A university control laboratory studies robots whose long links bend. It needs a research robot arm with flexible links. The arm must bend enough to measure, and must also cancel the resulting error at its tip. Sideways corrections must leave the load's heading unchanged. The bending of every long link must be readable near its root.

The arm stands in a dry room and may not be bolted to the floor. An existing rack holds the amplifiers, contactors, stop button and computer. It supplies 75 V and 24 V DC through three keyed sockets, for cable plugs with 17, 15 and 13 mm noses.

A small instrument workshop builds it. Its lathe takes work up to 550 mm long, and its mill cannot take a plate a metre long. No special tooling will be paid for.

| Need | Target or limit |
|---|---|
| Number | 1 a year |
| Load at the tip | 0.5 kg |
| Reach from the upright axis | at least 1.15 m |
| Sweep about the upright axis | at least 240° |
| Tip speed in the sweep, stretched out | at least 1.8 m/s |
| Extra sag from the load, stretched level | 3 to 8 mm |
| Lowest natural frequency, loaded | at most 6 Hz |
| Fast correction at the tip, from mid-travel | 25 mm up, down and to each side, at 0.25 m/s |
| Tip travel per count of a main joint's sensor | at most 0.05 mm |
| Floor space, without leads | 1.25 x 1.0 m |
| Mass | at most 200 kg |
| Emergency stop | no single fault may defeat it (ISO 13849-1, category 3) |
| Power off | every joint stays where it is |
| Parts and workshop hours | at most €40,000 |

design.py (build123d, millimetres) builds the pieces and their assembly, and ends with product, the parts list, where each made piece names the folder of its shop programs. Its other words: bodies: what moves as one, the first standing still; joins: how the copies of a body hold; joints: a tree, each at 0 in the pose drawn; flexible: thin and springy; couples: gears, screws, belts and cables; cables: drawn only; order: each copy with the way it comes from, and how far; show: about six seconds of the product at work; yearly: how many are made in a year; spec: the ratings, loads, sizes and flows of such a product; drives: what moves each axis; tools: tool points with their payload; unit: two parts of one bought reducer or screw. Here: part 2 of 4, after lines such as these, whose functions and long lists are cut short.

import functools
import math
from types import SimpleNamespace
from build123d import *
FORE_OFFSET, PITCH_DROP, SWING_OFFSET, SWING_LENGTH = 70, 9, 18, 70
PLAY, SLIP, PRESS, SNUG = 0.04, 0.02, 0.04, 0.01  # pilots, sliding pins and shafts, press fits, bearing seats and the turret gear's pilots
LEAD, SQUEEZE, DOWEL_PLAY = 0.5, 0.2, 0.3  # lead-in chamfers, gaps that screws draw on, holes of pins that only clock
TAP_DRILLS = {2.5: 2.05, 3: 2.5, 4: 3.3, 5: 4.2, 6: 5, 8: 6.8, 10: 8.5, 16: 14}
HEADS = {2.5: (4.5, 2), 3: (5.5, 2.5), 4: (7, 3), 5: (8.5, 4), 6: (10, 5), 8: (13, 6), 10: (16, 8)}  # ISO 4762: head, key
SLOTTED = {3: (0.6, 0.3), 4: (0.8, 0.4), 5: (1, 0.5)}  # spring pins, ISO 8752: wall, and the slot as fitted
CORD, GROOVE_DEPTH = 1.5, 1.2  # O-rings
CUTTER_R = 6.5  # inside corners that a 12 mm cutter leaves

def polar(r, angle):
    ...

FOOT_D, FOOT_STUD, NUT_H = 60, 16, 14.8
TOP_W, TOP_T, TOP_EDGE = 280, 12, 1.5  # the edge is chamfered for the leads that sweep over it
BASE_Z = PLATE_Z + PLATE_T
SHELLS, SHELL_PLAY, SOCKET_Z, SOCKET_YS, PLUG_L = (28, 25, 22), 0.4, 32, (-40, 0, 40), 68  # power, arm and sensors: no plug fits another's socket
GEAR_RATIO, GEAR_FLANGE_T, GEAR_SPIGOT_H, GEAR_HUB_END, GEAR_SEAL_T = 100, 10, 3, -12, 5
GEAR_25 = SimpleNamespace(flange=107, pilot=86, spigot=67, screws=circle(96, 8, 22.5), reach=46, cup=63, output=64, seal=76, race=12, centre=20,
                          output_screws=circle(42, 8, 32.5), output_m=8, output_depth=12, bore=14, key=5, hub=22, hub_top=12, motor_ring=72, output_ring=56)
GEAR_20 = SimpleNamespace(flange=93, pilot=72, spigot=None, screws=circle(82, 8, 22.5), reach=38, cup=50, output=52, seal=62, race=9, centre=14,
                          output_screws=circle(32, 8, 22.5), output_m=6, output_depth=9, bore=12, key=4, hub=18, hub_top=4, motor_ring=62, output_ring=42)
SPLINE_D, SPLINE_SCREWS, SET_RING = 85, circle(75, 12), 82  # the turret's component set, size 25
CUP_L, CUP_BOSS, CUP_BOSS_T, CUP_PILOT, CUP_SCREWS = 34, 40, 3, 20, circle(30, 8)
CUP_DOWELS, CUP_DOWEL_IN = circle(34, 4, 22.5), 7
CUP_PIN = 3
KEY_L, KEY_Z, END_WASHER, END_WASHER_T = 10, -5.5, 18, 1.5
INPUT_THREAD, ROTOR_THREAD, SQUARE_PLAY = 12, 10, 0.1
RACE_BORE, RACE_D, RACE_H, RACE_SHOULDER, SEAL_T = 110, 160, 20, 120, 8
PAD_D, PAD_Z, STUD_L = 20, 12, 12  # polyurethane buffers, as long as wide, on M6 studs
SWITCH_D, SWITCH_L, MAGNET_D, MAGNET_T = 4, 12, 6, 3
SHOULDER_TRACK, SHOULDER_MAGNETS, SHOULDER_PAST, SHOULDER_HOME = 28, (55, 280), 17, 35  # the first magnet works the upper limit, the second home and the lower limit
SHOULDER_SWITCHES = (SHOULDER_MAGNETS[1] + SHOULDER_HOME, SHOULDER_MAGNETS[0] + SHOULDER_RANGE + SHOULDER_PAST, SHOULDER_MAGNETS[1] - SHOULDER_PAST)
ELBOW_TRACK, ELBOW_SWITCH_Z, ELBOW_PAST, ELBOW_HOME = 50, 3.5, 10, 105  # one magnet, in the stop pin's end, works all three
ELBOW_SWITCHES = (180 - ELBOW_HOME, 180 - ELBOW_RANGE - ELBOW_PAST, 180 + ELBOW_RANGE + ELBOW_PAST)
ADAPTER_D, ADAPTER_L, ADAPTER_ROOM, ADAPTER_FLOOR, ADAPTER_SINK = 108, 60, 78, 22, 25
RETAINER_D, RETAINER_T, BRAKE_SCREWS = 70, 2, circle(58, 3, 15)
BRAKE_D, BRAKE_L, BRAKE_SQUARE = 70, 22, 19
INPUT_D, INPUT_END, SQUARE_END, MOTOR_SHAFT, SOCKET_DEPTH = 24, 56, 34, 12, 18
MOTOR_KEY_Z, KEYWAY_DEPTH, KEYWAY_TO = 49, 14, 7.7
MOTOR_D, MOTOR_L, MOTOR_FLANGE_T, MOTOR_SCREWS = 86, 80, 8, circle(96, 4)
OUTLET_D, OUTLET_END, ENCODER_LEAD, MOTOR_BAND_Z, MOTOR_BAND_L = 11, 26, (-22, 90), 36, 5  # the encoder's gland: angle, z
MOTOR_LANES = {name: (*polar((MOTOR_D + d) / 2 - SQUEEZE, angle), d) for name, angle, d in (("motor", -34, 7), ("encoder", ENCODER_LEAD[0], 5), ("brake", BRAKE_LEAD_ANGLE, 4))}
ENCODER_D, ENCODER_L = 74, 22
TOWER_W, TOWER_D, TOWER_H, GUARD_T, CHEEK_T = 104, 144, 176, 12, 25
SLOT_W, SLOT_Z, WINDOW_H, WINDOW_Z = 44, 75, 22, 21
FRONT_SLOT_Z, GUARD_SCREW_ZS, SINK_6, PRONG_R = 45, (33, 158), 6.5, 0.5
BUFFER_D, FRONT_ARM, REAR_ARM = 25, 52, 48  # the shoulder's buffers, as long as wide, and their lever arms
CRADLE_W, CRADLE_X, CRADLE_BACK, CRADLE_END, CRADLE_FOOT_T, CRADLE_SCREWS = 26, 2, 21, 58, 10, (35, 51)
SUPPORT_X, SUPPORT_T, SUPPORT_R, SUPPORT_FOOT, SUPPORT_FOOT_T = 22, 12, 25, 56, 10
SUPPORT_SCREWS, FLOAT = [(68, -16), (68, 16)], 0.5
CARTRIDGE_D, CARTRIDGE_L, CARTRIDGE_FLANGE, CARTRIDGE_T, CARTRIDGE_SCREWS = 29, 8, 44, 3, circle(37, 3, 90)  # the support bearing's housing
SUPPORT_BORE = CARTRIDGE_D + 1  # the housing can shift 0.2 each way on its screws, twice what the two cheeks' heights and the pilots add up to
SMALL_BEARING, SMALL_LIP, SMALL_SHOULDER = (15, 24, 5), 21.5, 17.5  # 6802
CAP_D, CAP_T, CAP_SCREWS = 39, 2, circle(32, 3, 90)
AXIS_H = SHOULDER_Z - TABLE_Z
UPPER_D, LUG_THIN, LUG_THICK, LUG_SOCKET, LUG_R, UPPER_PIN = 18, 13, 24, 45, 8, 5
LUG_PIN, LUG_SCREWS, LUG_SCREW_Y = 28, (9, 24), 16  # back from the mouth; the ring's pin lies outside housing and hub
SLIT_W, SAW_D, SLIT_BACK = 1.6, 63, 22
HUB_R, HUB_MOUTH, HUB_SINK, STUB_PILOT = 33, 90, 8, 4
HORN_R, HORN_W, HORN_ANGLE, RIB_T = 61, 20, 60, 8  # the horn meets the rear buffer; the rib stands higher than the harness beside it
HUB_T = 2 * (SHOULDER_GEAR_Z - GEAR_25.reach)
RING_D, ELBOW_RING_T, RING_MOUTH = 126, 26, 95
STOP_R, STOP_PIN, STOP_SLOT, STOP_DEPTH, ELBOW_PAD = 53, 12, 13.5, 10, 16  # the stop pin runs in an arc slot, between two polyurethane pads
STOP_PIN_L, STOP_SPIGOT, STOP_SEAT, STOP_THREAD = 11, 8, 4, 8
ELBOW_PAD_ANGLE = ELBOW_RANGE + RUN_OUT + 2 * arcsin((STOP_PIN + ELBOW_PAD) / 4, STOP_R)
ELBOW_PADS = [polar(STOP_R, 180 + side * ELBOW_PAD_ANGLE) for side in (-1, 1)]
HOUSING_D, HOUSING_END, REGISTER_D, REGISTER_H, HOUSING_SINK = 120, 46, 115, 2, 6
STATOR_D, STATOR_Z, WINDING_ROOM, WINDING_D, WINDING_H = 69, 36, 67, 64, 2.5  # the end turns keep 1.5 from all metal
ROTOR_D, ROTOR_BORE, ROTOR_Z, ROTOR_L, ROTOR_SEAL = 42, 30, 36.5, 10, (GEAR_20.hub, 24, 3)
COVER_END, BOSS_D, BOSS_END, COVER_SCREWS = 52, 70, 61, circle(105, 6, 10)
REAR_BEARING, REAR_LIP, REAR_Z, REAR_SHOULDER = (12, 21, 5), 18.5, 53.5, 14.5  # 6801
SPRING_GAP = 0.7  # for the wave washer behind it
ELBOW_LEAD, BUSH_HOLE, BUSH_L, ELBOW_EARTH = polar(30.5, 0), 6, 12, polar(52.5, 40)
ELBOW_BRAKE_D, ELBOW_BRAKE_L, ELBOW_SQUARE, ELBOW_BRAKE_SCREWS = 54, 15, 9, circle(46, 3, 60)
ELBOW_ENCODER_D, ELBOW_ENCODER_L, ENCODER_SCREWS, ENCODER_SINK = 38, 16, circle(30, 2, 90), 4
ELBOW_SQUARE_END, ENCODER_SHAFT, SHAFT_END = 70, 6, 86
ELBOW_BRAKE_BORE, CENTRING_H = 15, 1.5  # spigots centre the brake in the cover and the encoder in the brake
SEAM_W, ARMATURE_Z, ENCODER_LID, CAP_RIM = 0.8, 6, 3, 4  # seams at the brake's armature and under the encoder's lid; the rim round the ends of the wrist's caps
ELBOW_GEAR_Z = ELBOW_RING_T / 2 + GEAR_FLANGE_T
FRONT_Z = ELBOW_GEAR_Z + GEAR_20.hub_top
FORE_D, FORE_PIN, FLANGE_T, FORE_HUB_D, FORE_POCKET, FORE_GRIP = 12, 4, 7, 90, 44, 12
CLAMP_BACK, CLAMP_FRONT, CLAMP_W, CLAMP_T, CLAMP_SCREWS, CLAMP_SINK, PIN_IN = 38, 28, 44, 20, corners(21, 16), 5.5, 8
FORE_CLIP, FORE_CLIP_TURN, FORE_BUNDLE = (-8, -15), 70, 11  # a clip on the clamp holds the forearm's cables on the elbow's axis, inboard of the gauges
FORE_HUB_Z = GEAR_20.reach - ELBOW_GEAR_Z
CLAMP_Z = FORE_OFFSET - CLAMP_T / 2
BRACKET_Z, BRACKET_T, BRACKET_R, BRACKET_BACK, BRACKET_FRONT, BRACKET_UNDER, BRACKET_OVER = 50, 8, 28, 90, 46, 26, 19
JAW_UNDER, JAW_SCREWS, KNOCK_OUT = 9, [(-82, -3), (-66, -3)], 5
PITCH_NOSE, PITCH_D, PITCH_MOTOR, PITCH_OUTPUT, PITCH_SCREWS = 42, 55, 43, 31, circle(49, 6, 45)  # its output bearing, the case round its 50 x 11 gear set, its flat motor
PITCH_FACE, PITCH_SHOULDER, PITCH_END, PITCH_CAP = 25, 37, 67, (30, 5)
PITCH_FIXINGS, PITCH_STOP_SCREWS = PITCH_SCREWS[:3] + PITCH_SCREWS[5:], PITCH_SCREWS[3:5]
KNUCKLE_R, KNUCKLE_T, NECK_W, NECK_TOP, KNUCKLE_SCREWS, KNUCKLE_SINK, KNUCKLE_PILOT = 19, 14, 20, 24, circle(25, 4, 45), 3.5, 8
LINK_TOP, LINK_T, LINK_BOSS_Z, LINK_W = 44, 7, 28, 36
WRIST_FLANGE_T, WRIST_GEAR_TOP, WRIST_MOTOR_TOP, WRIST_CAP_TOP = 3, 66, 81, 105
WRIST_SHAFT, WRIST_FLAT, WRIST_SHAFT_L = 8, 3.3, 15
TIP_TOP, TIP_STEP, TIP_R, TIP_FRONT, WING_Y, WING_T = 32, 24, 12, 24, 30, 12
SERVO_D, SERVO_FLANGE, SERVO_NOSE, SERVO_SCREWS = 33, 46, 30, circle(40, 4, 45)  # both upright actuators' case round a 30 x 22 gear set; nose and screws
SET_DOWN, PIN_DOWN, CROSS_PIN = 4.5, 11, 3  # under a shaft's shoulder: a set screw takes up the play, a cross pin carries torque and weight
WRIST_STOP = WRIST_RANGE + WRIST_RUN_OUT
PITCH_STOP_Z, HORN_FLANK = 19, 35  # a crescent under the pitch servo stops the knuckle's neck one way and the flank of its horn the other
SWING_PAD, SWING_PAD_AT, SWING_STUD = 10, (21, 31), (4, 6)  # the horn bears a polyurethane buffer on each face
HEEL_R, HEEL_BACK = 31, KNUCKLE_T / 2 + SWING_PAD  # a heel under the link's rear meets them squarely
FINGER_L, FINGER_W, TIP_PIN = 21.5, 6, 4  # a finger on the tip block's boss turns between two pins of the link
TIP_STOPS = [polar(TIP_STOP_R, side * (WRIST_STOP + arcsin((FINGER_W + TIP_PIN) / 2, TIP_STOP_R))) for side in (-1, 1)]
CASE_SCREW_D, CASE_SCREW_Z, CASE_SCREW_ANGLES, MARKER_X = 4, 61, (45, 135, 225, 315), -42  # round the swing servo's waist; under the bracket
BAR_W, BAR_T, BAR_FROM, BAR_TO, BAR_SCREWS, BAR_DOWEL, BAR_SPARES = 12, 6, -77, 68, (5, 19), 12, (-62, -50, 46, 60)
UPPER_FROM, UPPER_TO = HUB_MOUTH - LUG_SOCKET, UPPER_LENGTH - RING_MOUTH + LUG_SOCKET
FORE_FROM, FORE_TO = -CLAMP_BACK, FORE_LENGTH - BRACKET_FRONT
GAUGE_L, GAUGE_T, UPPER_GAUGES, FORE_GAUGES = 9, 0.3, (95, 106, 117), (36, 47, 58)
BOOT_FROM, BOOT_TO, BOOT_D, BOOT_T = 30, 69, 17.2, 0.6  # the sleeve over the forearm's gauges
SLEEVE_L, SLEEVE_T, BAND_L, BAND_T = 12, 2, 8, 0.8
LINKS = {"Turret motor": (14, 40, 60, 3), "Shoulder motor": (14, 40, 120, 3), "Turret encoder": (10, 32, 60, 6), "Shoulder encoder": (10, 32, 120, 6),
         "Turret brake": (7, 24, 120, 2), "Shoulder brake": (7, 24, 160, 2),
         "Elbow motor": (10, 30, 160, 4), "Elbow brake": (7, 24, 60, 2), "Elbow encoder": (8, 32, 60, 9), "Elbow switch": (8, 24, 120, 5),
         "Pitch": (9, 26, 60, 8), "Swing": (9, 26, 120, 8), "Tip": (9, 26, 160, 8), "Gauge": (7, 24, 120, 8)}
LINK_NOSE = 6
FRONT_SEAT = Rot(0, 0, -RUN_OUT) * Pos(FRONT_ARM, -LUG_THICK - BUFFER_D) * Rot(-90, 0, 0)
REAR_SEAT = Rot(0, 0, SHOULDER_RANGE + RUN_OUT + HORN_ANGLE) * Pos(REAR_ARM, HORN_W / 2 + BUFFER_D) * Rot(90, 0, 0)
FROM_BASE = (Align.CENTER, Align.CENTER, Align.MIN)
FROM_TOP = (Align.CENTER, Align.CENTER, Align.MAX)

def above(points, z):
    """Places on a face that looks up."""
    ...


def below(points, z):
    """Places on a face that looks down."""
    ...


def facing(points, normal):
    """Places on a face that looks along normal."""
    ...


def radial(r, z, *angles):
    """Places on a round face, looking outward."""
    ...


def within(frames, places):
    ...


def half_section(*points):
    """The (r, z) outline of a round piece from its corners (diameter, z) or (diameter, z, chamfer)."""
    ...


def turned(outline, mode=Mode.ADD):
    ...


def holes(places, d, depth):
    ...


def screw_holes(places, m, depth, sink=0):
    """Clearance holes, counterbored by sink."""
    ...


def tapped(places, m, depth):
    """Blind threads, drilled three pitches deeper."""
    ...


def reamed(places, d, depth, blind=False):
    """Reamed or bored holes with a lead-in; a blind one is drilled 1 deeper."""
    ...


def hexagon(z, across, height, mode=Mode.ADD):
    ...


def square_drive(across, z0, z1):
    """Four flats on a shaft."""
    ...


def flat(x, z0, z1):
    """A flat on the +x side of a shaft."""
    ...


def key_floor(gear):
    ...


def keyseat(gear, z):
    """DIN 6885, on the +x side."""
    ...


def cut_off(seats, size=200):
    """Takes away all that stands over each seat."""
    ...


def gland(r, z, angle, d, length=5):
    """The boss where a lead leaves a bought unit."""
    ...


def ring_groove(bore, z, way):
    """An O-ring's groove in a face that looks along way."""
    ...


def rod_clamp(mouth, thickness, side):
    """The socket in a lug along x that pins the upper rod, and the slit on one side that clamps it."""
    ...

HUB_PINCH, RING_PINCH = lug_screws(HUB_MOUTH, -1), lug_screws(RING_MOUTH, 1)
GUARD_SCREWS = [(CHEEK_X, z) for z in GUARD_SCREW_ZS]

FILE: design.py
def guard(outer_face, slot_z, window):
    """A slotted plate across the tower, screwed to the cheek's edge; the slot's floor backs up the buffer."""
    with BuildPart() as part:
        with BuildSketch() as outline:
            Rectangle(TOWER_W, TOWER_H, align=(Align.CENTER, Align.MIN))
            with Locations((0, slot_z)):
                RectangleRounded(SLOT_W, TOWER_H, CUTTER_R, align=(Align.CENTER, Align.MIN), mode=Mode.SUBTRACT)
            if window:
                with Locations((0, WINDOW_Z)):
                    RectangleRounded(SLOT_W, WINDOW_H, CUTTER_R, mode=Mode.SUBTRACT)
            fillet(outline.vertices().group_by(Axis.Y)[-1], PRONG_R)
        extrude(amount=GUARD_T)
        screw_holes(outer_face, 6, GUARD_T, SINK_6)
    return part.part


def make_front_guard():
    return guard(above(GUARD_SCREWS, GUARD_T), FRONT_SLOT_Z, window=False)


def make_rear_guard():
    return guard(below(GUARD_SCREWS, 0), SLOT_Z, window=True)


def make_buffer_cradle():
    """Under the hub, between the cheeks: one slope seats the front buffer, the other the rear one."""
    with BuildPart() as part:
        with Locations((-CRADLE_BACK, -AXIS_H)):
            Box(CRADLE_BACK + CRADLE_END, AXIS_H, CRADLE_W, align=(Align.MIN, Align.MIN, Align.CENTER))
        cut_off([FRONT_SEAT, REAR_SEAT])
        with Locations((-CRADLE_END, -AXIS_H)):
            Box(CRADLE_END, CRADLE_FOOT_T, CRADLE_W, align=(Align.MIN, Align.MIN, Align.CENTER))
        fillet(part.edges().filter_by(Axis.Z).sort_by_distance((-CRADLE_BACK, CRADLE_FOOT_T - AXIS_H, 0))[0], CUTTER_R)
        screw_holes(facing([(-x, -AXIS_H, 0) for x in CRADLE_SCREWS], (0, -1, 0)), 8, CRADLE_FOOT_T)
        tapped([FRONT_SEAT, REAR_SEAT], 6, STUD_L + 1)
    return part.part


SUPPORT_FACE = SUPPORT_X + SUPPORT_T
SUPPORT_SWITCHES = [polar(SHOULDER_TRACK, 180 - angle) for angle in SHOULDER_SWITCHES]


def on_support_foot(points):
    return facing([(y, SUPPORT_FOOT_T - AXIS_H, x) for x, y in points], (0, 1, 0))


def make_support_cheek():
    with BuildPart() as part:
        with BuildSketch(Plane.XY.offset(SUPPORT_X)):
            Circle(SUPPORT_R)
            Rectangle(2 * SUPPORT_R, AXIS_H, align=(Align.CENTER, Align.MAX))
        extrude(amount=SUPPORT_T)
        with Locations((0, -AXIS_H, SUPPORT_X)):
            Box(2 * SUPPORT_R, SUPPORT_FOOT_T, SUPPORT_FOOT, align=(Align.CENTER, Align.MIN, Align.MIN))
        holes([Pos(0, 0, SUPPORT_FACE)], SUPPORT_BORE, SUPPORT_T)
        holes(above(CARTRIDGE_SCREWS, SUPPORT_FACE), 3, SUPPORT_T)  # M3
        holes(above(SUPPORT_SWITCHES, SUPPORT_FACE), SWITCH_D + 0.1, SUPPORT_T)
        screw_holes(on_support_foot(SUPPORT_SCREWS), 6, SUPPORT_FOOT_T)
    return part.part


CARTRIDGE_SECTION = half_section(
    (SMALL_BEARING[1] + PLAY, -CARTRIDGE_L, LEAD), (CARTRIDGE_D, -CARTRIDGE_L, LEAD), (CARTRIDGE_D, 0), (CARTRIDGE_FLANGE, 0, 0.3), (CARTRIDGE_FLANGE, CARTRIDGE_T, LEAD),
    (SMALL_LIP, CARTRIDGE_T, LEAD), (SMALL_LIP, 0), (SMALL_BEARING[1] + PLAY, 0))


def make_bearing_housing():
    """The gear's own bearing locates the hub. This goes on last, finds its place on the stub's bearing, and is tightened there; the bearing floats along it."""
    with BuildPart() as part:
        turned(CARTRIDGE_SECTION)
        screw_holes(above(CARTRIDGE_SCREWS, CARTRIDGE_T), 3, CARTRIDGE_T)
    return part.part


def make_bearing_cap():
    with BuildPart() as part:
        Cylinder(CAP_D / 2, CAP_T, align=FROM_BASE)
        holes(above([(0, 0)], CAP_T), SMALL_LIP, CAP_T)
        screw_holes(above(CAP_SCREWS, CAP_T), 3, CAP_T)
    return part.part


# ---------------------------------------------------------------- upper link

HUB_MAGNETS = [polar(SHOULDER_TRACK, angle) for angle in SHOULDER_MAGNETS]


def hub_outline(over):
    """Disc, horn, and a lug that stands so far over the rod's axis."""
    with BuildSketch() as sketch:
        Circle(HORN_R)
        Rectangle(HORN_R, HORN_W, rotation=HORN_ANGLE, align=(Align.MIN, Align.CENTER), mode=Mode.INTERSECT)
        Circle(HUB_R)
        with Locations((0, -LUG_THICK)):
            Rectangle(HUB_MOUTH, LUG_THICK + over, align=Align.MIN)
        fillet([v for v in sketch.vertices() if math.hypot(v.X, v.Y) < REAR_ARM], CUTTER_R)
        fillet(sketch.vertices().group_by(Axis.X)[-1], 1.5)
    return sketch.sketch


def make_shoulder_hub():
    with BuildPart() as part:
        extrude(hub_outline(LUG_THIN), HUB_T / 2, both=True)
        extrude(Pos(0, 0, HUB_T / 2 - RIB_T) * hub_outline(LUG_THICK), RIB_T)
        rod_clamp(HUB_MOUTH, HUB_T, -1)
        reamed(below([(0, 0)], -HUB_T / 2), GEAR_25.centre, HUB_T)
        screw_holes(below(GEAR_25.output_screws, -HUB_T / 2), 8, HUB_T, HUB_SINK)
        screw_holes(below(HUB_PINCH, -HUB_T / 2), 6, HUB_T / 2, SINK_6)
        holes(above(HUB_PINCH, HUB_T / 2), 6, HUB_T / 2)  # M6
        holes(below(HUB_MAGNETS, -HUB_T / 2), MAGNET_D + 0.1, MAGNET_T)
    return part.part


STUB_SEAT = SUPPORT_FACE - FLOAT - SMALL_BEARING[2]
STUB_SECTION = half_section(
    (0, -HUB_T / 2 - STUB_PILOT), (GEAR_25.centre - SNUG, -HUB_T / 2 - STUB_PILOT, LEAD), (GEAR_25.centre - SNUG, 2 - HUB_T / 2), (GEAR_25.centre + PRESS, 3 - HUB_T / 2),
    (GEAR_25.centre + PRESS, HUB_T / 2), (GEAR_25.centre + 4, HUB_T / 2), (GEAR_25.centre + 4, HUB_T / 2 + 3, LEAD), (SMALL_SHOULDER, HUB_T / 2 + 3),
    (SMALL_SHOULDER, STUB_SEAT), (SMALL_BEARING[0] + SNUG, STUB_SEAT), (SMALL_BEARING[0] + SNUG, SUPPORT_FACE + 1, LEAD), (0, SUPPORT_FACE + 1))


def make_stub_axle():
    with BuildPart() as part:
        turned(STUB_SECTION)
    return part.part


def rod_section(d, start, end):
    return half_section((0, start), (d, start, LEAD), (d, end, LEAD), (0, end))


def rod(d, start, end, pin, pin_in):
    with BuildPart() as part:
        turned(rod_section(d, start, end))
        reamed(facing([(d / 2, 0, z) for z in (start + pin_in, end - pin_in)], (1, 0, 0)), pin + SLIP, d)  # reamed in one setting: the pins clock the joints, the clamps hold them
    return part.part


def make_upper_rod():
    return rod(UPPER_D, UPPER_FROM, UPPER_TO, UPPER_PIN, LUG_SOCKET - LUG_PIN)


# ---------------------------------------------------------------- elbow


def make_elbow_ring():
    face = ELBOW_RING_T / 2
    with BuildPart() as part:
        with BuildSketch() as outline:
            Circle(RING_D / 2)
            with Locations((0, -LUG_THIN)):
                Rectangle(RING_MOUTH, LUG_THIN + LUG_THICK, align=Align.MIN)
            fillet([v for v in outline.vertices() if v.X < RING_MOUTH - 1], LUG_R)
            fillet(outline.vertices().group_by(Axis.X)[-1], 1.5)
        extrude(amount=face, both=True)
        rod_clamp(RING_MOUTH, ELBOW_RING_T, 1)
        reamed([Pos(0, 0, face)], GEAR_20.pilot, ELBOW_RING_T)
        tapped(above(GEAR_20.screws, face), 5, 15)
        screw_holes(above(RING_PINCH, face), 6, face)
        holes(below(RING_PINCH, -face), 6, face)  # M6
        with BuildSketch(Plane.XY.offset(-face)):
            SlotArc(CenterArc((0, 0), STOP_R, 180 - ELBOW_PAD_ANGLE, 2 * ELBOW_PAD_ANGLE, mode=Mode.PRIVATE), STOP_SLOT)
            with Locations(*ELBOW_PADS):
                Circle(ELBOW_PAD / 2)
        extrude(amount=STOP_DEPTH, mode=Mode.SUBTRACT)
        holes(radial(RING_D / 2, ELBOW_SWITCH_Z, *ELBOW_SWITCHES), SWITCH_D + 0.1, RING_D / 2 - ELBOW_TRACK)
    return part.part


HOUSING_FROM, FRONT_END = ELBOW_RING_T / 2 + SQUEEZE, FRONT_Z + SMALL_BEARING[2]
HOUSING_SECTION = half_section(
    (GEAR_20.flange, HOUSING_FROM, LEAD), (HOUSING_D, HOUSING_FROM, 1), (HOUSING_D, HOUSING_END - REGISTER_H - SQUEEZE, LEAD), (REGISTER_D - PLAY, HOUSING_END - REGISTER_H - SQUEEZE),
    (REGISTER_D - PLAY, HOUSING_END, LEAD), (STATOR_D, HOUSING_END, LEAD), (STATOR_D, STATOR_Z), (WINDING_ROOM, STATOR_Z), (WINDING_ROOM, FRONT_END),
    (SMALL_BEARING[1] - SNUG, FRONT_END, LEAD), (SMALL_BEARING[1] - SNUG, FRONT_Z), (SMALL_LIP, FRONT_Z), (SMALL_LIP, ELBOW_GEAR_Z + ROTOR_SEAL[2]),
    (ROTOR_SEAL[1], ELBOW_GEAR_Z + ROTOR_SEAL[2]), (ROTOR_SEAL[1], ELBOW_GEAR_Z, LEAD), (GEAR_20.flange, ELBOW_GEAR_Z))


def make_elbow_housing():
    with BuildPart() as part:
        turned(HOUSING_SECTION)
        screw_holes(above(GEAR_20.screws, HOUSING_END), 5, HOUSING_END - ELBOW_GEAR_Z, HOUSING_SINK)
        tapped(above(COVER_SCREWS, HOUSING_END), 4, 8)
        tapped(above(CAP_SCREWS, FRONT_END), 3, 5)  # a cap holds the rotor's fixed bearing against its lip
    return part.part


REAR_END = REAR_Z + REAR_BEARING[2]
COVER_SECTION = half_section(
    (REGISTER_D, HOUSING_END - REGISTER_H, LEAD), (HOUSING_D, HOUSING_END - REGISTER_H, LEAD), (HOUSING_D, COVER_END, 1), (BOSS_D, COVER_END), (BOSS_D, BOSS_END, LEAD),
    (REAR_LIP, BOSS_END, 0.3), (REAR_LIP, REAR_END + SPRING_GAP), (REAR_BEARING[1] + SLIP, REAR_END + SPRING_GAP), (REAR_BEARING[1] + SLIP, REAR_Z, LEAD), (ROTOR_BORE, REAR_Z), (ROTOR_BORE, HOUSING_END + 4),
    (WINDING_ROOM, HOUSING_END + 4), (WINDING_ROOM, HOUSING_END), (REGISTER_D, HOUSING_END))


def make_elbow_cover():
    with BuildPart() as part:
        turned(COVER_SECTION)
        screw_holes(above(COVER_SCREWS, COVER_END), 4, COVER_END - HOUSING_END)
        holes(above(ELBOW_BRAKE_SCREWS, BOSS_END), 3, BOSS_END - HOUSING_END)  # M3
        holes(above([ELBOW_LEAD], BOSS_END), BUSH_HOLE, BOSS_END - HOUSING_END)
        holes(above([ELBOW_EARTH], COVER_END), 4, COVER_END - HOUSING_END)  # M4
    return part.part


ROTOR_FROM, ROTOR_END = ELBOW_GEAR_Z + GEAR_HUB_END + 0.5, ROTOR_Z + ROTOR_L
ROTOR_SECTION = half_section(
    (0, ROTOR_FROM), (GEAR_20.bore - SLIP, ROTOR_FROM, LEAD), (GEAR_20.bore - SLIP, FRONT_Z + SQUEEZE), (SMALL_BEARING[0] + SNUG, FRONT_Z + SQUEEZE, LEAD), (SMALL_BEARING[0] + SNUG, FRONT_END),
    (SMALL_SHOULDER, FRONT_END), (SMALL_SHOULDER, ROTOR_Z), (ROTOR_BORE - PLAY, ROTOR_Z, LEAD), (ROTOR_BORE - PLAY, ROTOR_END), (ROTOR_BORE + 3, ROTOR_END),
    (ROTOR_BORE + 3, ROTOR_END + 2, LEAD), (REAR_SHOULDER, ROTOR_END + 2), (REAR_SHOULDER, REAR_Z), (REAR_BEARING[0] + SNUG, REAR_Z), (REAR_BEARING[0] + SNUG, ELBOW_SQUARE_END, LEAD),
    (ENCODER_SHAFT - PLAY, ELBOW_SQUARE_END), (ENCODER_SHAFT - PLAY, SHAFT_END, LEAD), (0, SHAFT_END))


def make_rotor_shaft():
    with BuildPart() as part:
        turned(ROTOR_SECTION)
        tapped(below([(0, 0)], ROTOR_FROM), 4, ROTOR_THREAD)
        keyseat(GEAR_20, ELBOW_GEAR_Z + KEY_Z)
        square_drive(ELBOW_SQUARE - SQUARE_PLAY, BOSS_END, ELBOW_SQUARE_END)
    return part.part


# ---------------------------------------------------------------- forearm

FORE_HUB_SECTION = half_section(
    (0, FORE_HUB_Z - STUB_PILOT), (GEAR_20.centre - PLAY, FORE_HUB_Z - STUB_PILOT, LEAD), (GEAR_20.centre - PLAY, FORE_HUB_Z), (HOUSING_D, FORE_HUB_Z, LEAD),
    (HOUSING_D, FORE_HUB_Z + FLANGE_T, 1), (FORE_HUB_D, FORE_HUB_Z + FLANGE_T), (FORE_HUB_D, CLAMP_Z, 1), (0, CLAMP_Z))
CLAMP_PIN = (FORE_FROM + PIN_IN, 0)


def make_forearm_hub():
    with BuildPart() as part:
        turned(FORE_HUB_SECTION)
        holes([Pos(0, 0, CLAMP_Z)], FORE_POCKET, CLAMP_Z - FORE_HUB_Z - FORE_GRIP)
        screw_holes(below(GEAR_20.output_screws, FORE_HUB_Z), 6, FORE_GRIP)
        tapped(above(CLAMP_SCREWS, CLAMP_Z), 5, 13)
        reamed(above([CLAMP_PIN], CLAMP_Z), FORE_PIN - SLIP, 8, blind=True)
        screw_holes(below([(STOP_R, 0)], FORE_HUB_Z), 5, FLANGE_T)
        reamed(below([(STOP_R, 0)], FORE_HUB_Z), STOP_SPIGOT, STOP_SEAT)
    return part.part


STOP_PIN_TOP = STOP_SEAT - LEAD
STOP_PIN_SECTION = half_section((0, -STOP_PIN_L), (STOP_PIN, -STOP_PIN_L, LEAD), (STOP_PIN, 0), (STOP_SPIGOT - PLAY, 0), (STOP_SPIGOT - PLAY, STOP_PIN_TOP, LEAD), (0, STOP_PIN_TOP))


def make_stop_pin():
    """z = 0 is its shoulder. Its steel is not magnetic, for the magnet in its end."""
    with BuildPart() as part:
        turned(STOP_PIN_SECTION)
        holes([Pos(0, 0, STOP_PIN_TOP)], TAP_DRILLS[5], STOP_PIN_TOP + STOP_PIN_L)
        holes([Pos(0, 0, STOP_PIN_TOP)], 5, STOP_THREAD)  # M5
        holes(below([(0, 0)], -STOP_PIN_L), MAGNET_D + 0.1, MAGNET_T)
    return part.part


def make_forearm_clamp():
    with BuildPart() as part:
        with BuildSketch():
            with Locations(((CLAMP_FRONT - CLAMP_BACK) / 2, 0)):
                RectangleRounded(CLAMP_BACK + CLAMP_FRONT, CLAMP_W, 3)
        extrude(amount=CLAMP_T / 2, both=True)
        reamed(facing([(CLAMP_FRONT, 0, 0)], (1, 0, 0)), FORE_D + SLIP, CLAMP_BACK + CLAMP_FRONT)
        Box(3 * CLAMP_BACK, CLAMP_W, SLIT_W, align=(Align.CENTER, Align.MIN, Align.CENTER), mode=Mode.SUBTRACT)
        screw_holes(above(CLAMP_SCREWS, CLAMP_T / 2), 5, CLAMP_T, CLAMP_SINK)
        holes(above([CLAMP_PIN], CLAMP_T / 2), FORE_PIN + DOWEL_PLAY, CLAMP_T)
        tapped(above([FORE_CLIP], CLAMP_T / 2), 6, 12)
    return part.part


def make_forearm_rod():
    return rod(FORE_D, FORE_FROM, FORE_TO, FORE_PIN, PIN_IN)


# ---------------------------------------------------------------- wrist

JAW_TOP, BRACKET_FACE = FORE_OFFSET + CLAMP_T / 2, BRACKET_Z + BRACKET_T
BRACKET_PIN = (-BRACKET_FRONT - PIN_IN, PITCH_DROP)
MARKER = facing([(MARKER_X, -BRACKET_UNDER, BRACKET_Z + BRACKET_T / 2)], (0, -1, 0))


def make_wrist_bracket():
    with BuildPart() as part:
        with BuildSketch(Plane.XY.offset(BRACKET_Z)) as plate:
            with Locations((-BRACKET_BACK, -BRACKET_UNDER)):
                Rectangle(BRACKET_BACK, BRACKET_UNDER + BRACKET_OVER, align=Align.MIN)
            Circle(BRACKET_R)
            fillet([v for v in plate.vertices() if -BRACKET_R < v.X < -1], LUG_R)
            fillet(plate.vertices().group_by(Axis.X)[0], 2)
        extrude(amount=BRACKET_T)
        with BuildSketch(Plane.XY.offset(BRACKET_FACE)):
            with Locations((-BRACKET_BACK, -JAW_UNDER)):
                RectangleRounded(BRACKET_BACK - BRACKET_FRONT, JAW_UNDER + BRACKET_OVER, 2, align=Align.MIN)
        extrude(amount=JAW_TOP - BRACKET_FACE)
        reamed(below([(0, 0)], BRACKET_Z), PITCH_MOTOR, BRACKET_T)
        holes(above(PITCH_FIXINGS, BRACKET_FACE), 3, BRACKET_T)  # M3
        screw_holes(above(PITCH_STOP_SCREWS, BRACKET_FACE), 3, BRACKET_T)
        tapped(MARKER, 3, 7)  # for a marker or an accelerometer
        reamed(facing([(-BRACKET_BACK, PITCH_DROP, FORE_OFFSET)], (-1, 0, 0)), FORE_D + SLIP, BRACKET_BACK - BRACKET_FRONT)
        with Locations((-BRACKET_BACK, -JAW_UNDER, FORE_OFFSET)):
            Box(BRACKET_BACK - BRACKET_FRONT, JAW_UNDER + PITCH_DROP, SLIT_W, align=(Align.MIN, Align.MIN, Align.CENTER), mode=Mode.SUBTRACT)
        screw_holes(above(JAW_SCREWS, JAW_TOP), 4, CLAMP_T / 2)
        tapped(above(JAW_SCREWS, FORE_OFFSET), 4, 12)
        reamed(above([BRACKET_PIN], JAW_TOP), FORE_PIN + SLIP, CLAMP_T + 4)
        holes(below([BRACKET_PIN], BRACKET_Z), KNOCK_OUT, JAW_TOP - CLAMP_T - 4 - BRACKET_Z)  # to drive the pin out
    return part.part

def make_pitch_stop():
    """The pitch servo's two lower screws hold it; each end lies flat against the knuckle."""
    with BuildPart() as part:
        with BuildSketch(Plane.XY.offset(PITCH_STOP_Z)) as outline:
            Circle(PITCH_D / 2)
            Circle(PITCH_NOSE / 2 + SQUEEZE, mode=Mode.SUBTRACT)
            Rectangle(PITCH_D, PITCH_D, rotation=HORN_FLANK - WRIST_STOP, align=(Align.CENTER, Align.MAX), mode=Mode.INTERSECT)
            with Locations(Rot(0, 0, WRIST_STOP) * Pos(-NECK_W / 2, 0)):
                Rectangle(PITCH_D, PITCH_D, align=(Align.MAX, Align.CENTER), mode=Mode.INTERSECT)
            fillet([v for v in outline.vertices() if v.Y < -1], 1)
        extrude(amount=PITCH_SHOULDER - PITCH_STOP_Z)
        tapped(above(PITCH_STOP_SCREWS, PITCH_SHOULDER), 3, 11)
    return part.part


KNUCKLE_FACE = PITCH_FACE - KNUCKLE_T


def make_knuckle():
    """A disc on the pitch servo, a neck for the swing shaft, and a horn in front that bears the swing's buffers."""
    back, front, top = SWING_PAD_AT[0] - SWING_PAD / 2, SWING_PAD_AT[0] + SWING_PAD / 2, SWING_PAD_AT[1] + SWING_PAD / 2
    with BuildPart() as part:
        with BuildSketch(Plane.XY.offset(KNUCKLE_FACE)) as outline:
            Circle(KNUCKLE_R)
            Polygon((-NECK_W / 2, 0), (0, 0), (front, front * math.tan(math.radians(HORN_FLANK))), (front, top), (back, top), (back, NECK_TOP), (-NECK_W / 2, NECK_TOP), align=None)
            fillet([v for v in outline.vertices() if 1 < v.Y < top - 1 and -NECK_W / 2 < v.X - 1 < front - 2], 3)
            fillet([v for v in outline.vertices() if 1 < v.Y < NECK_TOP - 1 and v.X < 0], 5)
            fillet(outline.vertices().group_by(Axis.Y)[-1], 2)
        extrude(amount=KNUCKLE_T)
        reamed([Pos(0, 0, PITCH_FACE)], KNUCKLE_PILOT, KNUCKLE_T)
        screw_holes(below(KNUCKLE_SCREWS, KNUCKLE_FACE), 3, KNUCKLE_T, KNUCKLE_SINK)
        reamed(facing([(0, NECK_TOP, SWING_OFFSET)], (0, 1, 0)), WRIST_SHAFT, WRIST_SHAFT_L, blind=True)
        holes(facing([(-NECK_W, NECK_TOP - SET_DOWN, SWING_OFFSET)], (-1, 0, 0)), 4, NECK_W)  # M4
        reamed(above([(0, NECK_TOP - PIN_DOWN)], PITCH_FACE), CROSS_PIN + SLIP, KNUCKLE_T)
        holes(above([SWING_PAD_AT], PITCH_FACE), SWING_STUD[0], KNUCKLE_T)  # M4
    return part.part


HEEL_FLANKS = [Rot(0, 0, side * (WRIST_STOP + 90)) * Pos(HEEL_BACK, 0, LINK_TOP - LINK_T) for side in (-1, 1)]  # x runs into the heel


def make_swing_link():
    """Each flank of its heel lies flat on one of the knuckle's buffers at the end of the swing."""
    with BuildPart() as part:
        with BuildSketch(Plane.XY.offset(LINK_TOP)) as outline:
            Circle(HEEL_R)
            Rectangle(HEEL_R, SERVO_FLANGE, align=(Align.MAX, Align.CENTER), mode=Mode.INTERSECT)
            with Locations((0, 0), (SWING_LENGTH, 0)):
                Circle(SERVO_FLANGE / 2)
            Rectangle(SWING_LENGTH, LINK_W, align=(Align.MIN, Align.CENTER))
            fillet([v for v in outline.vertices() if abs(abs(v.Y) - LINK_W / 2) < 1e-6], LUG_R)
        extrude(amount=LINK_BOSS_Z - LINK_TOP)
        with Locations(*HEEL_FLANKS):
            Box(2 * SWING_LENGTH, 2 * SWING_LENGTH, LINK_TOP, align=(Align.MAX, Align.CENTER, Align.MAX), mode=Mode.SUBTRACT)
        seats = above([(0, 0), (SWING_LENGTH, 0)], LINK_TOP)
        reamed(seats, SERVO_NOSE, LINK_T)
        holes(within(seats, above(SERVO_SCREWS, 0)), 3, LINK_T)  # M3
        reamed(within(seats[1], above(TIP_STOPS, 0)), TIP_PIN - SLIP, LINK_T)
    return part.part


def make_tip_block():
    with BuildPart() as part:
        with BuildSketch() as outline:
            Circle(TIP_R)
            Rectangle(TIP_FRONT, 2 * TIP_R, align=(Align.MIN, Align.CENTER))
            with Locations((TIP_FRONT, 0)):
                Rectangle(WING_T, WING_Y, align=(Align.MAX, Align.MIN))
            fillet(outline.vertices().sort_by_distance((TIP_FRONT - WING_T, TIP_R))[0], CUTTER_R)
        extrude(amount=TIP_STEP)
        with BuildSketch() as boss:
            Circle(TIP_R - 1)
            Rectangle(FINGER_L, FINGER_W, align=(Align.MIN, Align.CENTER))
            fillet([v for v in boss.vertices() if v.X < TIP_R], 4.5)
        extrude(amount=TIP_TOP)
        reamed([Pos(0, 0, TIP_TOP)], WRIST_SHAFT, TIP_TOP)
        holes(radial(TIP_R, TIP_TOP - SET_DOWN, 180), 4, TIP_R)  # M4
        reamed(radial(TIP_R, TIP_TOP - PIN_DOWN, 270), CROSS_PIN + SLIP, 2 * TIP_R)
        tapped(facing([(TIP_FRONT, 0, z) for z in BAR_SCREWS], (1, 0, 0)), 4, 8)
        reamed(facing([(TIP_FRONT, 0, BAR_DOWEL)], (1, 0, 0)), 3 - SLIP, 6, blind=True)
    return part.part


def make_tip_bar():
    with BuildPart() as part:
        with BuildSketch() as outline:
            with Locations((BAR_FROM, 0)):
                Rectangle(BAR_TO - BAR_FROM, BAR_W, align=(Align.MIN, Align.CENTER))
            fillet(outline.vertices(), 3)
        extrude(amount=BAR_T)
        screw_holes(above([(x, 0) for x in BAR_SCREWS], BAR_T), 4, BAR_T)
        reamed(above([(BAR_DOWEL, 0)], BAR_T), 3 + SLIP, BAR_T)
        holes(above([(x, 0) for x in BAR_SPARES], BAR_T), 3, BAR_T)  # M3, for test weights or a marker
    return part.part


# ---------------------------------------------------------------- bought: fasteners, bearings, seals


def ring(bore, d, z0, z1):
    turned(half_section((bore, z0), (d, z0), (d, z1), (bore, z1)))


@functools.cache
def make_screw(m, length):
    head, key = HEADS[m]
    with BuildPart() as part:
        turned(half_section((0, -length), (m, -length, 0.1 * m), (m, 0), (head, 0), (head, m, 0.1 * m), (0, m)))
        hexagon(m, key, -0.55 * m, Mode.SUBTRACT)
    return part.part


def make_button_screw(m, length):
    """ISO 7380."""
    with BuildPart() as part:
        turned(half_section((0, -length), (m, -length, 0.1 * m), (m, 0), (1.9 * m, 0), (1.9 * m, 0.1 * m), (1.55 * m, 0.375 * m), (0.85 * m, 0.55 * m), (0, 0.55 * m)))
        hexagon(0.55 * m, (m + 1) / 2, -0.35 * m, Mode.SUBTRACT)
    return part.part


def make_set_screw():
    with BuildPart() as part:
        turned(half_section((0, -6), (4, -6, 0.5), (4, 0), (0, 0)))
        hexagon(0, 2, -2, Mode.SUBTRACT)
    return part.part


@functools.cache
def make_dowel(d, length):
    with BuildPart() as part:
        turned(half_section((0, 0), (d, 0, 0.4), (d, length, 0.4), (0, length)))
    return part.part


def make_spring_pin(d, length):
    wall, slot = SLOTTED[d]
    outside, bore = d + PRESS, d + PRESS - 2 * wall
    with BuildPart() as part:
        turned(half_section((bore, 0), (outside, 0, 0.4), (outside, length, 0.4), (bore, length)))
        Box(d, slot, length, align=(Align.MIN, Align.CENTER, Align.MIN), mode=Mode.SUBTRACT)
    return part.part


def make_key(gear):
    with BuildPart() as part:
        with BuildSketch(Plane.YZ.offset(key_floor(gear))):
            SlotOverall(KEY_L, gear.key, rotation=90)
        extrude(amount=gear.key)
    return part.part


def make_end_washer():
    with BuildPart() as part:
        ring(5.3, END_WASHER, -END_WASHER_T, 0)
    return part.part


def make_bearing_ring(sizes, outer):
    bore, d, width = sizes
    face, gap = (d, 0.1) if outer else (bore, 0)
    split, crown = (bore + share * (d - bore) + gap for share in (0.32, 0.2))
    with BuildPart() as part:
        turned(half_section((face, 0, 0.3), (split, 0), (split, 0.25 * width), (crown, width / 2), (split, 0.75 * width), (split, width), (face, width, 0.3)))
    return part.part


def make_race_inner():
    with BuildPart() as part:
        turned(half_section((RACE_BORE, 0, 0.6), (132, 0), (132, 5), (142, RACE_H / 2), (132, RACE_H - 5), (132, RACE_H), (RACE_BORE, RACE_H, 0.6)))
    return part.part


def make_race_outer():
    with BuildPart() as part:
        turned(half_section((138, 0), (RACE_D, 0, 0.6), (RACE_D, RACE_H, 0.6), (138, RACE_H), (138, RACE_H - 7.9), (142.2, RACE_H / 2), (138, 7.9)))
    return part.part


def make_lip_seal(shaft, d, width):
    """z = 0 is the open side, toward the grease."""
    wall = min(1.5, (d - shaft) / 6)
    with BuildPart() as part:
        turned(half_section((d, 0, 0.4), (d, width), (shaft + 1.3 * wall, width), (shaft - 0.3, width / 3), (shaft + 1.7 * wall, width / 3), (shaft + 2.7 * wall, width - wall), (d - 2 * wall, width - wall), (d - 2 * wall, 0)))
    return part.part


def make_o_ring(bore):
    with BuildPart() as part:
        Torus((bore + CORD) / 2, CORD / 2)
    return part.part


def make_lead_bush():
    with BuildPart() as part:
        turned(half_section((4.2, 1 - BUSH_L), (BUSH_HOLE + 0.3, 1 - BUSH_L, 0.4), (BUSH_HOLE + 0.3, 1), (4.2, 1)))
    return part.part


def make_wave_washer():
    """Flattened to its gap."""
    with BuildPart() as part:
        ring(REAR_LIP - 1.5, REAR_BEARING[1] - 0.2, 0, SPRING_GAP + 0.1)
    return part.part


def make_buffer(d, m=6, stud=STUD_L):
    """z = 0 is its steel base, with the stud under it."""
    with BuildPart() as part:
        turned(half_section((0, -stud), (m, -stud, LEAD), (m, 0), (d, 0), (d, d, min(2, d / 10)), (0, d)))
    return part.part


def make_elbow_pad():
    return make_dowel(ELBOW_PAD + 0.3, STOP_DEPTH)


def make_levelling_foot():
    with BuildPart() as part:
        turned(half_section((0, 0), (FOOT_D, 0, 1), (FOOT_D, 8), (26, 15), (FOOT_STUD, 15), (FOOT_STUD, BASE_Z - 6, 1), (0, BASE_Z - 6)))
        hexagon(15, 19, 9)
    return part.part


def make_nut(d, across, height):
    with BuildPart() as part:
        hexagon(0, across, height)
        holes([Pos(0, 0, height)], d, height)
    return part.part


def make_eye_bolt():
    with BuildPart() as part:
        turned(half_section((0, -TOP_T), (6, -TOP_T, 0.5), (6, 0), (14, 0), (14, 2), (9, 5.5), (0, 5.5)))
        with Locations((0, 0, 15)):
            Torus(10, 2.5, rotation=(90, 0, 0))
    return part.part


# ---------------------------------------------------------------- bought: gears, motors, brakes, encoders


def spline(gear, d):
    """A circular spline; without a spigot, its rim is the pilot."""
    spigot = [(gear.spigot - SNUG, 0), (gear.spigot - SNUG, GEAR_SPIGOT_H, LEAD), (gear.cup, GEAR_SPIGOT_H)] if gear.spigot else [(gear.cup, 0)]
    turned(half_section((gear.cup, -GEAR_FLANGE_T), (d - SLIP, -GEAR_FLANGE_T, LEAD), (d - SLIP, 0, LEAD), *spigot))


def make_circular_spline():
    with BuildPart() as part:
        spline(GEAR_25, SPLINE_D)
        screw_holes(above(SPLINE_SCREWS, 0), 4, GEAR_FLANGE_T)
    return part.part


def make_flexspline():
    outside, inside = GEAR_25.cup - 0.2, GEAR_25.cup - 1.8
    with BuildPart() as part:
        turned(half_section((CUP_PILOT, -CUP_L, LEAD), (CUP_BOSS, -CUP_L), (CUP_BOSS, 1 - CUP_L), (outside, 1 - CUP_L, 1), (outside, 0), (inside, 0), (inside, 2 - CUP_L, 0.6),
                            (CUP_BOSS + 2, 2 - CUP_L), (CUP_BOSS + 2, CUP_BOSS_T - CUP_L), (CUP_PILOT, CUP_BOSS_T - CUP_L)))
        screw_holes(below(CUP_SCREWS, -CUP_L), 6, CUP_BOSS_T)
        holes(below(CUP_DOWELS, -CUP_L), CUP_PIN + SNUG, CUP_BOSS_T)
    return part.part


def gear_race(gear):
    """Where a housed gear's crossed rollers run: front, middle, back."""
    front = 3 - gear.reach + GEAR_SEAL_T
    return front, front + gear.race / 2, front + gear.race


def make_gear_housing(gear):
    (front, middle, back), nose, bore = gear_race(gear), 3 - gear.reach, gear.output + 0.2
    with BuildPart() as part:
        spline(gear, gear.flange)
        ring_groove(gear.motor_ring, 0, 1)
        screw_holes(above(gear.screws, 0), 5, GEAR_FLANGE_T)
        turned(half_section((gear.seal, nose), (gear.pilot - PLAY, nose, LEAD), (gear.pilot - PLAY, -GEAR_FLANGE_T), (gear.cup + 5, -GEAR_FLANGE_T), (gear.cup + 5, back),
                            (bore, back), (bore, middle + 3), (bore + 6, middle), (bore, middle - 3), (bore, front), (gear.seal, front)))
    return part.part


def make_gear_output(gear):
    _, middle, back = gear_race(gear)
    with BuildPart() as part:
        turned(half_section((0, 6 - gear.reach), (gear.centre, 6 - gear.reach), (gear.centre, -gear.reach, LEAD), (gear.output, -gear.reach, LEAD), (gear.output, middle - 3),
                            (gear.output + 6, middle), (gear.output, middle + 3), (gear.output, back), (gear.cup - 0.2, back), (gear.cup - 0.2, -0.5), (gear.cup - 1.8, -0.5), (gear.cup - 1.8, back), (0, back)))
        ring_groove(gear.output_ring, -gear.reach, -1)
        holes(below(gear.output_screws, -gear.reach), gear.output_m, gear.output_depth)
    return part.part


def make_wave_generator(gear):
    rim = gear.cup - 2
    with BuildPart() as part:
        turned(half_section((gear.bore, GEAR_HUB_END), (gear.hub, GEAR_HUB_END), (gear.hub, -7), (rim - 16, -7), (rim - 16, -9), (rim - 11, -9), (rim - 11, -7.5), (rim - 4, -7.5), (rim - 4, -9), (rim, -9, LEAD),
                            (rim, -1, LEAD), (rim - 4, -1), (rim - 4, -2.5), (rim - 11, -2.5), (rim - 11, -1), (rim - 16, -1), (rim - 16, -3), (gear.hub, -3), (gear.hub, gear.hub_top, LEAD), (gear.bore, gear.hub_top, LEAD)))
        with Locations((0, 0, GEAR_HUB_END)):
            Box(key_floor(gear) + gear.key + 0.2, gear.key + SLIP, gear.hub_top - GEAR_HUB_END, align=(Align.MIN, Align.CENTER, Align.MIN), mode=Mode.SUBTRACT)
    return part.part


def make_motor_stator():
    bore = MOTOR_SHAFT + 0.1
    with BuildPart() as part:
        turned(half_section((bore, -3), (ADAPTER_ROOM - PLAY, -3, LEAD), (ADAPTER_ROOM - PLAY, 0), (ADAPTER_D, 0, LEAD), (ADAPTER_D, MOTOR_FLANGE_T, 1.5), (MOTOR_D, MOTOR_FLANGE_T),
                            (MOTOR_D, 58), (MOTOR_D - 2, 58.5), (MOTOR_D, 59), (MOTOR_D, MOTOR_L, 3), (bore, MOTOR_L),
                            (bore, 71), (70, 71), (70, 56), (57, 56), (57, 14), (70, 14), (70, 9), (bore, 9)))  # end caps, magnets and brush room
        screw_holes(above(MOTOR_SCREWS, MOTOR_FLANGE_T), 5, MOTOR_FLANGE_T)
        with Locations((*MOTOR_LANES["motor"][:2], MOTOR_FLANGE_T)):  # the lead's outlet looks along the case
            Cylinder(OUTLET_D / 2, OUTLET_END - MOTOR_FLANGE_T, align=FROM_BASE)
    return part.part


def make_motor_rotor():
    end = INPUT_END - SOCKET_DEPTH + 1 - ADAPTER_L
    with BuildPart() as part:
        turned(half_section((0, end), (MOTOR_SHAFT - SLIP, end, LEAD), (MOTOR_SHAFT - SLIP, 9.05), (18, 9.05), (18, 11), (48, 11), (48, 15), (56, 15), (56, 55), (48, 55), (48, 59),
                            (28, 59), (28, 69), (18, 69), (18, 70.95), (MOTOR_SHAFT - SLIP, 70.95), (MOTOR_SHAFT - SLIP, MOTOR_L + 1), (ENCODER_SHAFT, MOTOR_L + 1), (ENCODER_SHAFT, MOTOR_L + 12), (0, MOTOR_L + 12)))
        keyseat(GEAR_20, MOTOR_KEY_Z - ADAPTER_L)
    return part.part


def encoder_cap(d, length, bore):
    turned(half_section((bore, 0), (d, 0), (d, length, 1.5), (0, length), (0, length - 2), (d - 14, length - 2), (d - 14, 2), (bore, 2)))


def make_motor_encoder():
    with BuildPart() as part:
        encoder_cap(ENCODER_D, ENCODER_L, MOTOR_SHAFT + 2)
        gland(ENCODER_D / 2, ENCODER_LEAD[1] - MOTOR_L, ENCODER_LEAD[0], 10)
    return part.part


def make_encoder_disc(d):
    with BuildPart() as part:
        turned(half_section((ENCODER_SHAFT, 3), (12, 3), (12, 8), (d, 8), (d, 9), (ENCODER_SHAFT, 9)))
    return part.part


def seam(d, z):
    """The groove where two parts of a round case meet."""
    turned(half_section((d, z - SEAM_W / 2), (d, z + SEAM_W / 2), (d - SEAM_W, z)), Mode.SUBTRACT)


def centring_spigot(bore, seat):
    turned(half_section((bore, -CENTRING_H), (seat - SLIP, -CENTRING_H, 0.3), (seat - SLIP, 0), (bore, 0)))


def brake_body(d, length, bore, disc, screws, m):
    """Friction plate, room for the disc, then armature and coil."""
    turned(half_section((bore, 0), (d, 0), (d, length, 1), (bore, length), (bore, 6), (disc + 2, 6), (disc + 2, 2), (bore, 2)))
    screw_holes(above(screws, length), m, length)


def make_main_brake():
    with BuildPart() as part:
        brake_body(BRAKE_D, BRAKE_L, INPUT_D + 4, 48, BRAKE_SCREWS, 4)
    return part.part


def make_elbow_brake():
    with BuildPart() as part:
        brake_body(ELBOW_BRAKE_D, ELBOW_BRAKE_L, ELBOW_BRAKE_BORE, 38, ELBOW_BRAKE_SCREWS, 3)
        seam(ELBOW_BRAKE_D, ARMATURE_Z)
        centring_spigot(ELBOW_BRAKE_BORE, REAR_LIP)
        holes(above(ENCODER_SCREWS, ELBOW_BRAKE_L), 2.5, 6)
    return part.part


def make_brake_disc(d, square):
    with BuildPart() as part:
        with BuildSketch(Plane.XY.offset(2.1)):
            Circle(d / 2)
            Rectangle(square, square, mode=Mode.SUBTRACT)
        extrude(amount=3.8)
    return part.part


def make_elbow_encoder():
    with BuildPart() as part:
        encoder_cap(ELBOW_ENCODER_D, ELBOW_ENCODER_L, ENCODER_SHAFT + 2)
        seam(ELBOW_ENCODER_D, ELBOW_ENCODER_L - ENCODER_LID)
        centring_spigot(ENCODER_SHAFT + 2, ELBOW_BRAKE_BORE)
        screw_holes(above(ENCODER_SCREWS, ELBOW_ENCODER_L), 2.5, ELBOW_ENCODER_L, ENCODER_SINK)
    return part.part


def make_elbow_stator():
    low, high = STATOR_Z - WINDING_H, HOUSING_END + WINDING_H
    with BuildPart() as part:
        turned(half_section((ROTOR_D + 1, STATOR_Z), (ROTOR_D + 4, STATOR_Z), (ROTOR_D + 4, low, 1), (WINDING_D, low, 1), (WINDING_D, STATOR_Z), (STATOR_D - PLAY, STATOR_Z, 0.4),
                            (STATOR_D - PLAY, HOUSING_END), (WINDING_D, HOUSING_END), (WINDING_D, high, 0.5), (ROTOR_D + 4, high, 1), (ROTOR_D + 4, HOUSING_END), (ROTOR_D + 1, HOUSING_END)))
    return part.part


def make_elbow_rotor():
    with BuildPart() as part:
        turned(half_section((ROTOR_BORE, ROTOR_Z), (ROTOR_D, ROTOR_Z), (ROTOR_D, ROTOR_END), (ROTOR_BORE, ROTOR_END, LEAD)))
    return part.part


def make_pitch_servo():
    """The nose holds the output bearing, the case the gear set; the motor behind it is the pilot."""
    nose, bore = PITCH_FACE + 2, PITCH_OUTPUT + 0.1
    with BuildPart() as part:
        turned(half_section((bore, nose), (PITCH_NOSE, nose, LEAD), (PITCH_NOSE, PITCH_SHOULDER), (PITCH_D, PITCH_SHOULDER, 0.3), (PITCH_D, BRACKET_Z, 0.3), (PITCH_MOTOR - PLAY, BRACKET_Z),
                            (PITCH_MOTOR - PLAY, PITCH_END, 1), (0, PITCH_END), (0, nose + 9.05), (bore + 6, nose + 9.05), (bore + 6, nose + 4.95), (bore, nose + 4.95)))
        screw_holes(above(PITCH_SCREWS, BRACKET_Z), 3, BRACKET_Z - PITCH_SHOULDER)
    return part.part


def make_pitch_output():
    nose = PITCH_FACE + 2
    with BuildPart() as part:
        turned(half_section((0, PITCH_FACE - 3), (KNUCKLE_PILOT - PLAY, PITCH_FACE - 3, LEAD), (KNUCKLE_PILOT - PLAY, PITCH_FACE), (PITCH_OUTPUT, PITCH_FACE), (PITCH_OUTPUT, nose + 5),
                            (PITCH_OUTPUT + 6, nose + 5), (PITCH_OUTPUT + 6, nose + 9), (0, nose + 9)))
        holes(below(KNUCKLE_SCREWS, PITCH_FACE), 3, 7)
    return part.part


def make_servo_cap(d, z0, z1):
    with BuildPart() as part:
        turned(half_section((0, z0), (d, z0), (d, z1, 1), (d - 2 * CAP_RIM, z1), (d - 2 * CAP_RIM, z1 - SEAM_W / 2), (0, z1 - SEAM_W / 2)))
    return part.part


def make_upright_servo(servo, case_screws=()):
    nose = servo.seat + 2
    with BuildPart() as part:
        turned(half_section((12.1, nose), (SERVO_NOSE - PLAY, nose, LEAD), (SERVO_NOSE - PLAY, LINK_TOP), (SERVO_FLANGE, LINK_TOP), (SERVO_FLANGE, LINK_TOP + WRIST_FLANGE_T, LEAD),
                            (SERVO_D, LINK_TOP + WRIST_FLANGE_T), (SERVO_D, WRIST_GEAR_TOP, LEAD), (servo.d - 2, WRIST_GEAR_TOP), (servo.d, WRIST_GEAR_TOP + 0.5), (servo.d, WRIST_MOTOR_TOP, LEAD),
                            (0, WRIST_MOTOR_TOP), (0, nose + 9.05), (20.1, nose + 9.05), (20.1, nose + 4.95), (12.1, nose + 4.95)))
        screw_holes(above(SERVO_SCREWS, LINK_TOP + WRIST_FLANGE_T), 3, WRIST_FLANGE_T)
        if case_screws:
            holes(case_screws, CASE_SCREW_D + 1, 1)
            for place in case_screws:
                with BuildSketch(Plane(place).offset(-1)) as head:
                    Circle(CASE_SCREW_D / 2)
                    RegularPolygon(1, 6, major_radius=False, mode=Mode.SUBTRACT)
                extrude(head.sketch, 1.5)
    return part.part


def make_servo_output():
    """z = 0 is the shaft's shoulder."""
    with BuildPart() as part:
        turned(half_section((0, 0.5 - WRIST_SHAFT_L), (WRIST_SHAFT - SLIP, 0.5 - WRIST_SHAFT_L, LEAD), (WRIST_SHAFT - SLIP, 0), (12, 0), (12, 7), (20, 7), (20, 11), (0, 11)))
        flat(WRIST_FLAT, -SET_DOWN - 2.2, 2.2 - SET_DOWN)
        holes(radial(WRIST_SHAFT / 2, -PIN_DOWN, 90), CROSS_PIN + SNUG, WRIST_SHAFT)
    return part.part


# ---------------------------------------------------------------- bought: sensors, plugs, harness


def make_hall_switch():
    with BuildPart() as part:
        turned(half_section((0, 0), (SWITCH_D, 0, 0.3), (SWITCH_D, SWITCH_L, LEAD), (0, SWITCH_L)))
    return part.part


def make_magnet():
    return make_dowel(MAGNET_D, MAGNET_T)


def make_gauge(d):
    """A foil bridge round the rod, which runs along z, with its solder tab on the +x side."""
    with BuildPart() as part:
        ring(d + PLAY, d + 2 * GAUGE_T, 0, GAUGE_L)
        with Locations((d / 2 + GAUGE_T / 2, 0, 0)):
            Box(1.6, 1.4, 3, align=(Align.MIN, Align.CENTER, Align.MIN))
    return part.part


def make_gauge_cover():
    """Shrunk and glued onto the rod at its inner end; the bridges' leads leave by the other."""
    bore, room = FORE_D + PLAY, BOOT_D - 2 * BOOT_T
    with BuildPart() as part:
        turned(half_section((bore, BOOT_FROM), (bore + 2 * BOOT_T, BOOT_FROM), (bore + 2 * BOOT_T, BOOT_FROM + 2.5), (BOOT_D, BOOT_FROM + 5), (BOOT_D, BOOT_TO),
                            (room, BOOT_TO), (room, BOOT_FROM + 5.5), (bore, BOOT_FROM + 3)))
    return part.part


def make_sleeve(d, lanes, wide=False):
    """A strap round the rod and its cables; a wide one holds a socket, or the place where a cable branches."""
    with BuildPart() as part:
        with BuildSketch():
            Circle(d / 2 + (SLEEVE_T if wide else BAND_T))
            for y, z, size in lanes.values():
                with Locations((y, z)):
                    Circle(size / 2 + 1.2)
            Circle(d / 2 + SLIP, mode=Mode.SUBTRACT)
            for y, z, size in lanes.values():
                with Locations((y, z)):
                    Circle(size / 2 + 0.2, mode=Mode.SUBTRACT)
        extrude(amount=SLEEVE_L if wide else BAND_L)
    return part.part


def make_motor_band():
    """Drawn tight round the motor and its three leads, whose pull it takes."""
    with BuildPart() as part:
        with BuildSketch():
            for wall, mode in ((1.3, Mode.ADD), (0, Mode.SUBTRACT)):
                for x, y, d in ((0, 0, MOTOR_D), *MOTOR_LANES.values()):
                    with Locations((x, y)):
                        Circle(d / 2 + wall, mode=mode)
        extrude(amount=MOTOR_BAND_L)
        with Locations(*radial(MOTOR_D / 2 + 1, MOTOR_BAND_L / 2, -4)):
            Box(8, 7, 5, align=FROM_BASE)
    return part.part


def make_socket(shell):
    with BuildPart() as part:
        turned(half_section((0, -8), (shell - 4, -8), (shell - 4, -18), (shell, -18, LEAD), (shell, -3), (shell + 7, -3), (shell + 7, 0), (shell, 0), (shell, 9, LEAD), (shell - 3, 9), (shell - 3, 14), (0, 14)))
        with Locations((0, shell / 2 - 2, -18)):
            Box(2, 2, 10, align=FROM_BASE)  # the key
    return part.part


def make_plug(shell):
    with BuildPart() as part:
        turned(half_section((shell, -6), (shell, -18), (0, -18), (0, -PLUG_L), (16, -PLUG_L, 1), (18, 12 - PLUG_L), (shell + 1, 16 - PLUG_L), (shell + 1, -22), (shell + 5, -22, 1), (shell + 5, -6, 1)))
    return part.part


def make_rack_plug(nose):
    with BuildPart() as part:
        turned(half_section((0, 0), (13, 0, 1), (13, 8), (20, 10), (20, 16), (17, 16), (17, 34), (20, 34, 1), (20, 48, 1), (nose, 48), (nose, 58), (nose - 2, 58), (nose - 2, 50), (0, 50)))
    return part.part


def link_keys(name, width, mode):
    """The main key and the coding key of an in-line connector."""
    d, _, code, _ = LINKS[name]
    with Locations(*(Rot(0, 0, angle) * Pos(d / 2 - 1, 0, 0) for angle in (0, code))):
        Box(width, width, LINK_NOSE, align=FROM_TOP, mode=mode)


def make_line_socket(name):
    """z = 0 is the seam; the loom's cable enters at -z. Its latch is left out"""
    d, length, *_ = LINKS[name]
    with BuildPart() as part:
        turned(half_section((0, -length / 2), (d, -length / 2, 1), (d, 0), (d - 2, 0, 0.3), (d - 2, -LINK_NOSE), (0, -LINK_NOSE)))
        link_keys(name, 1, Mode.ADD)
    return part.part
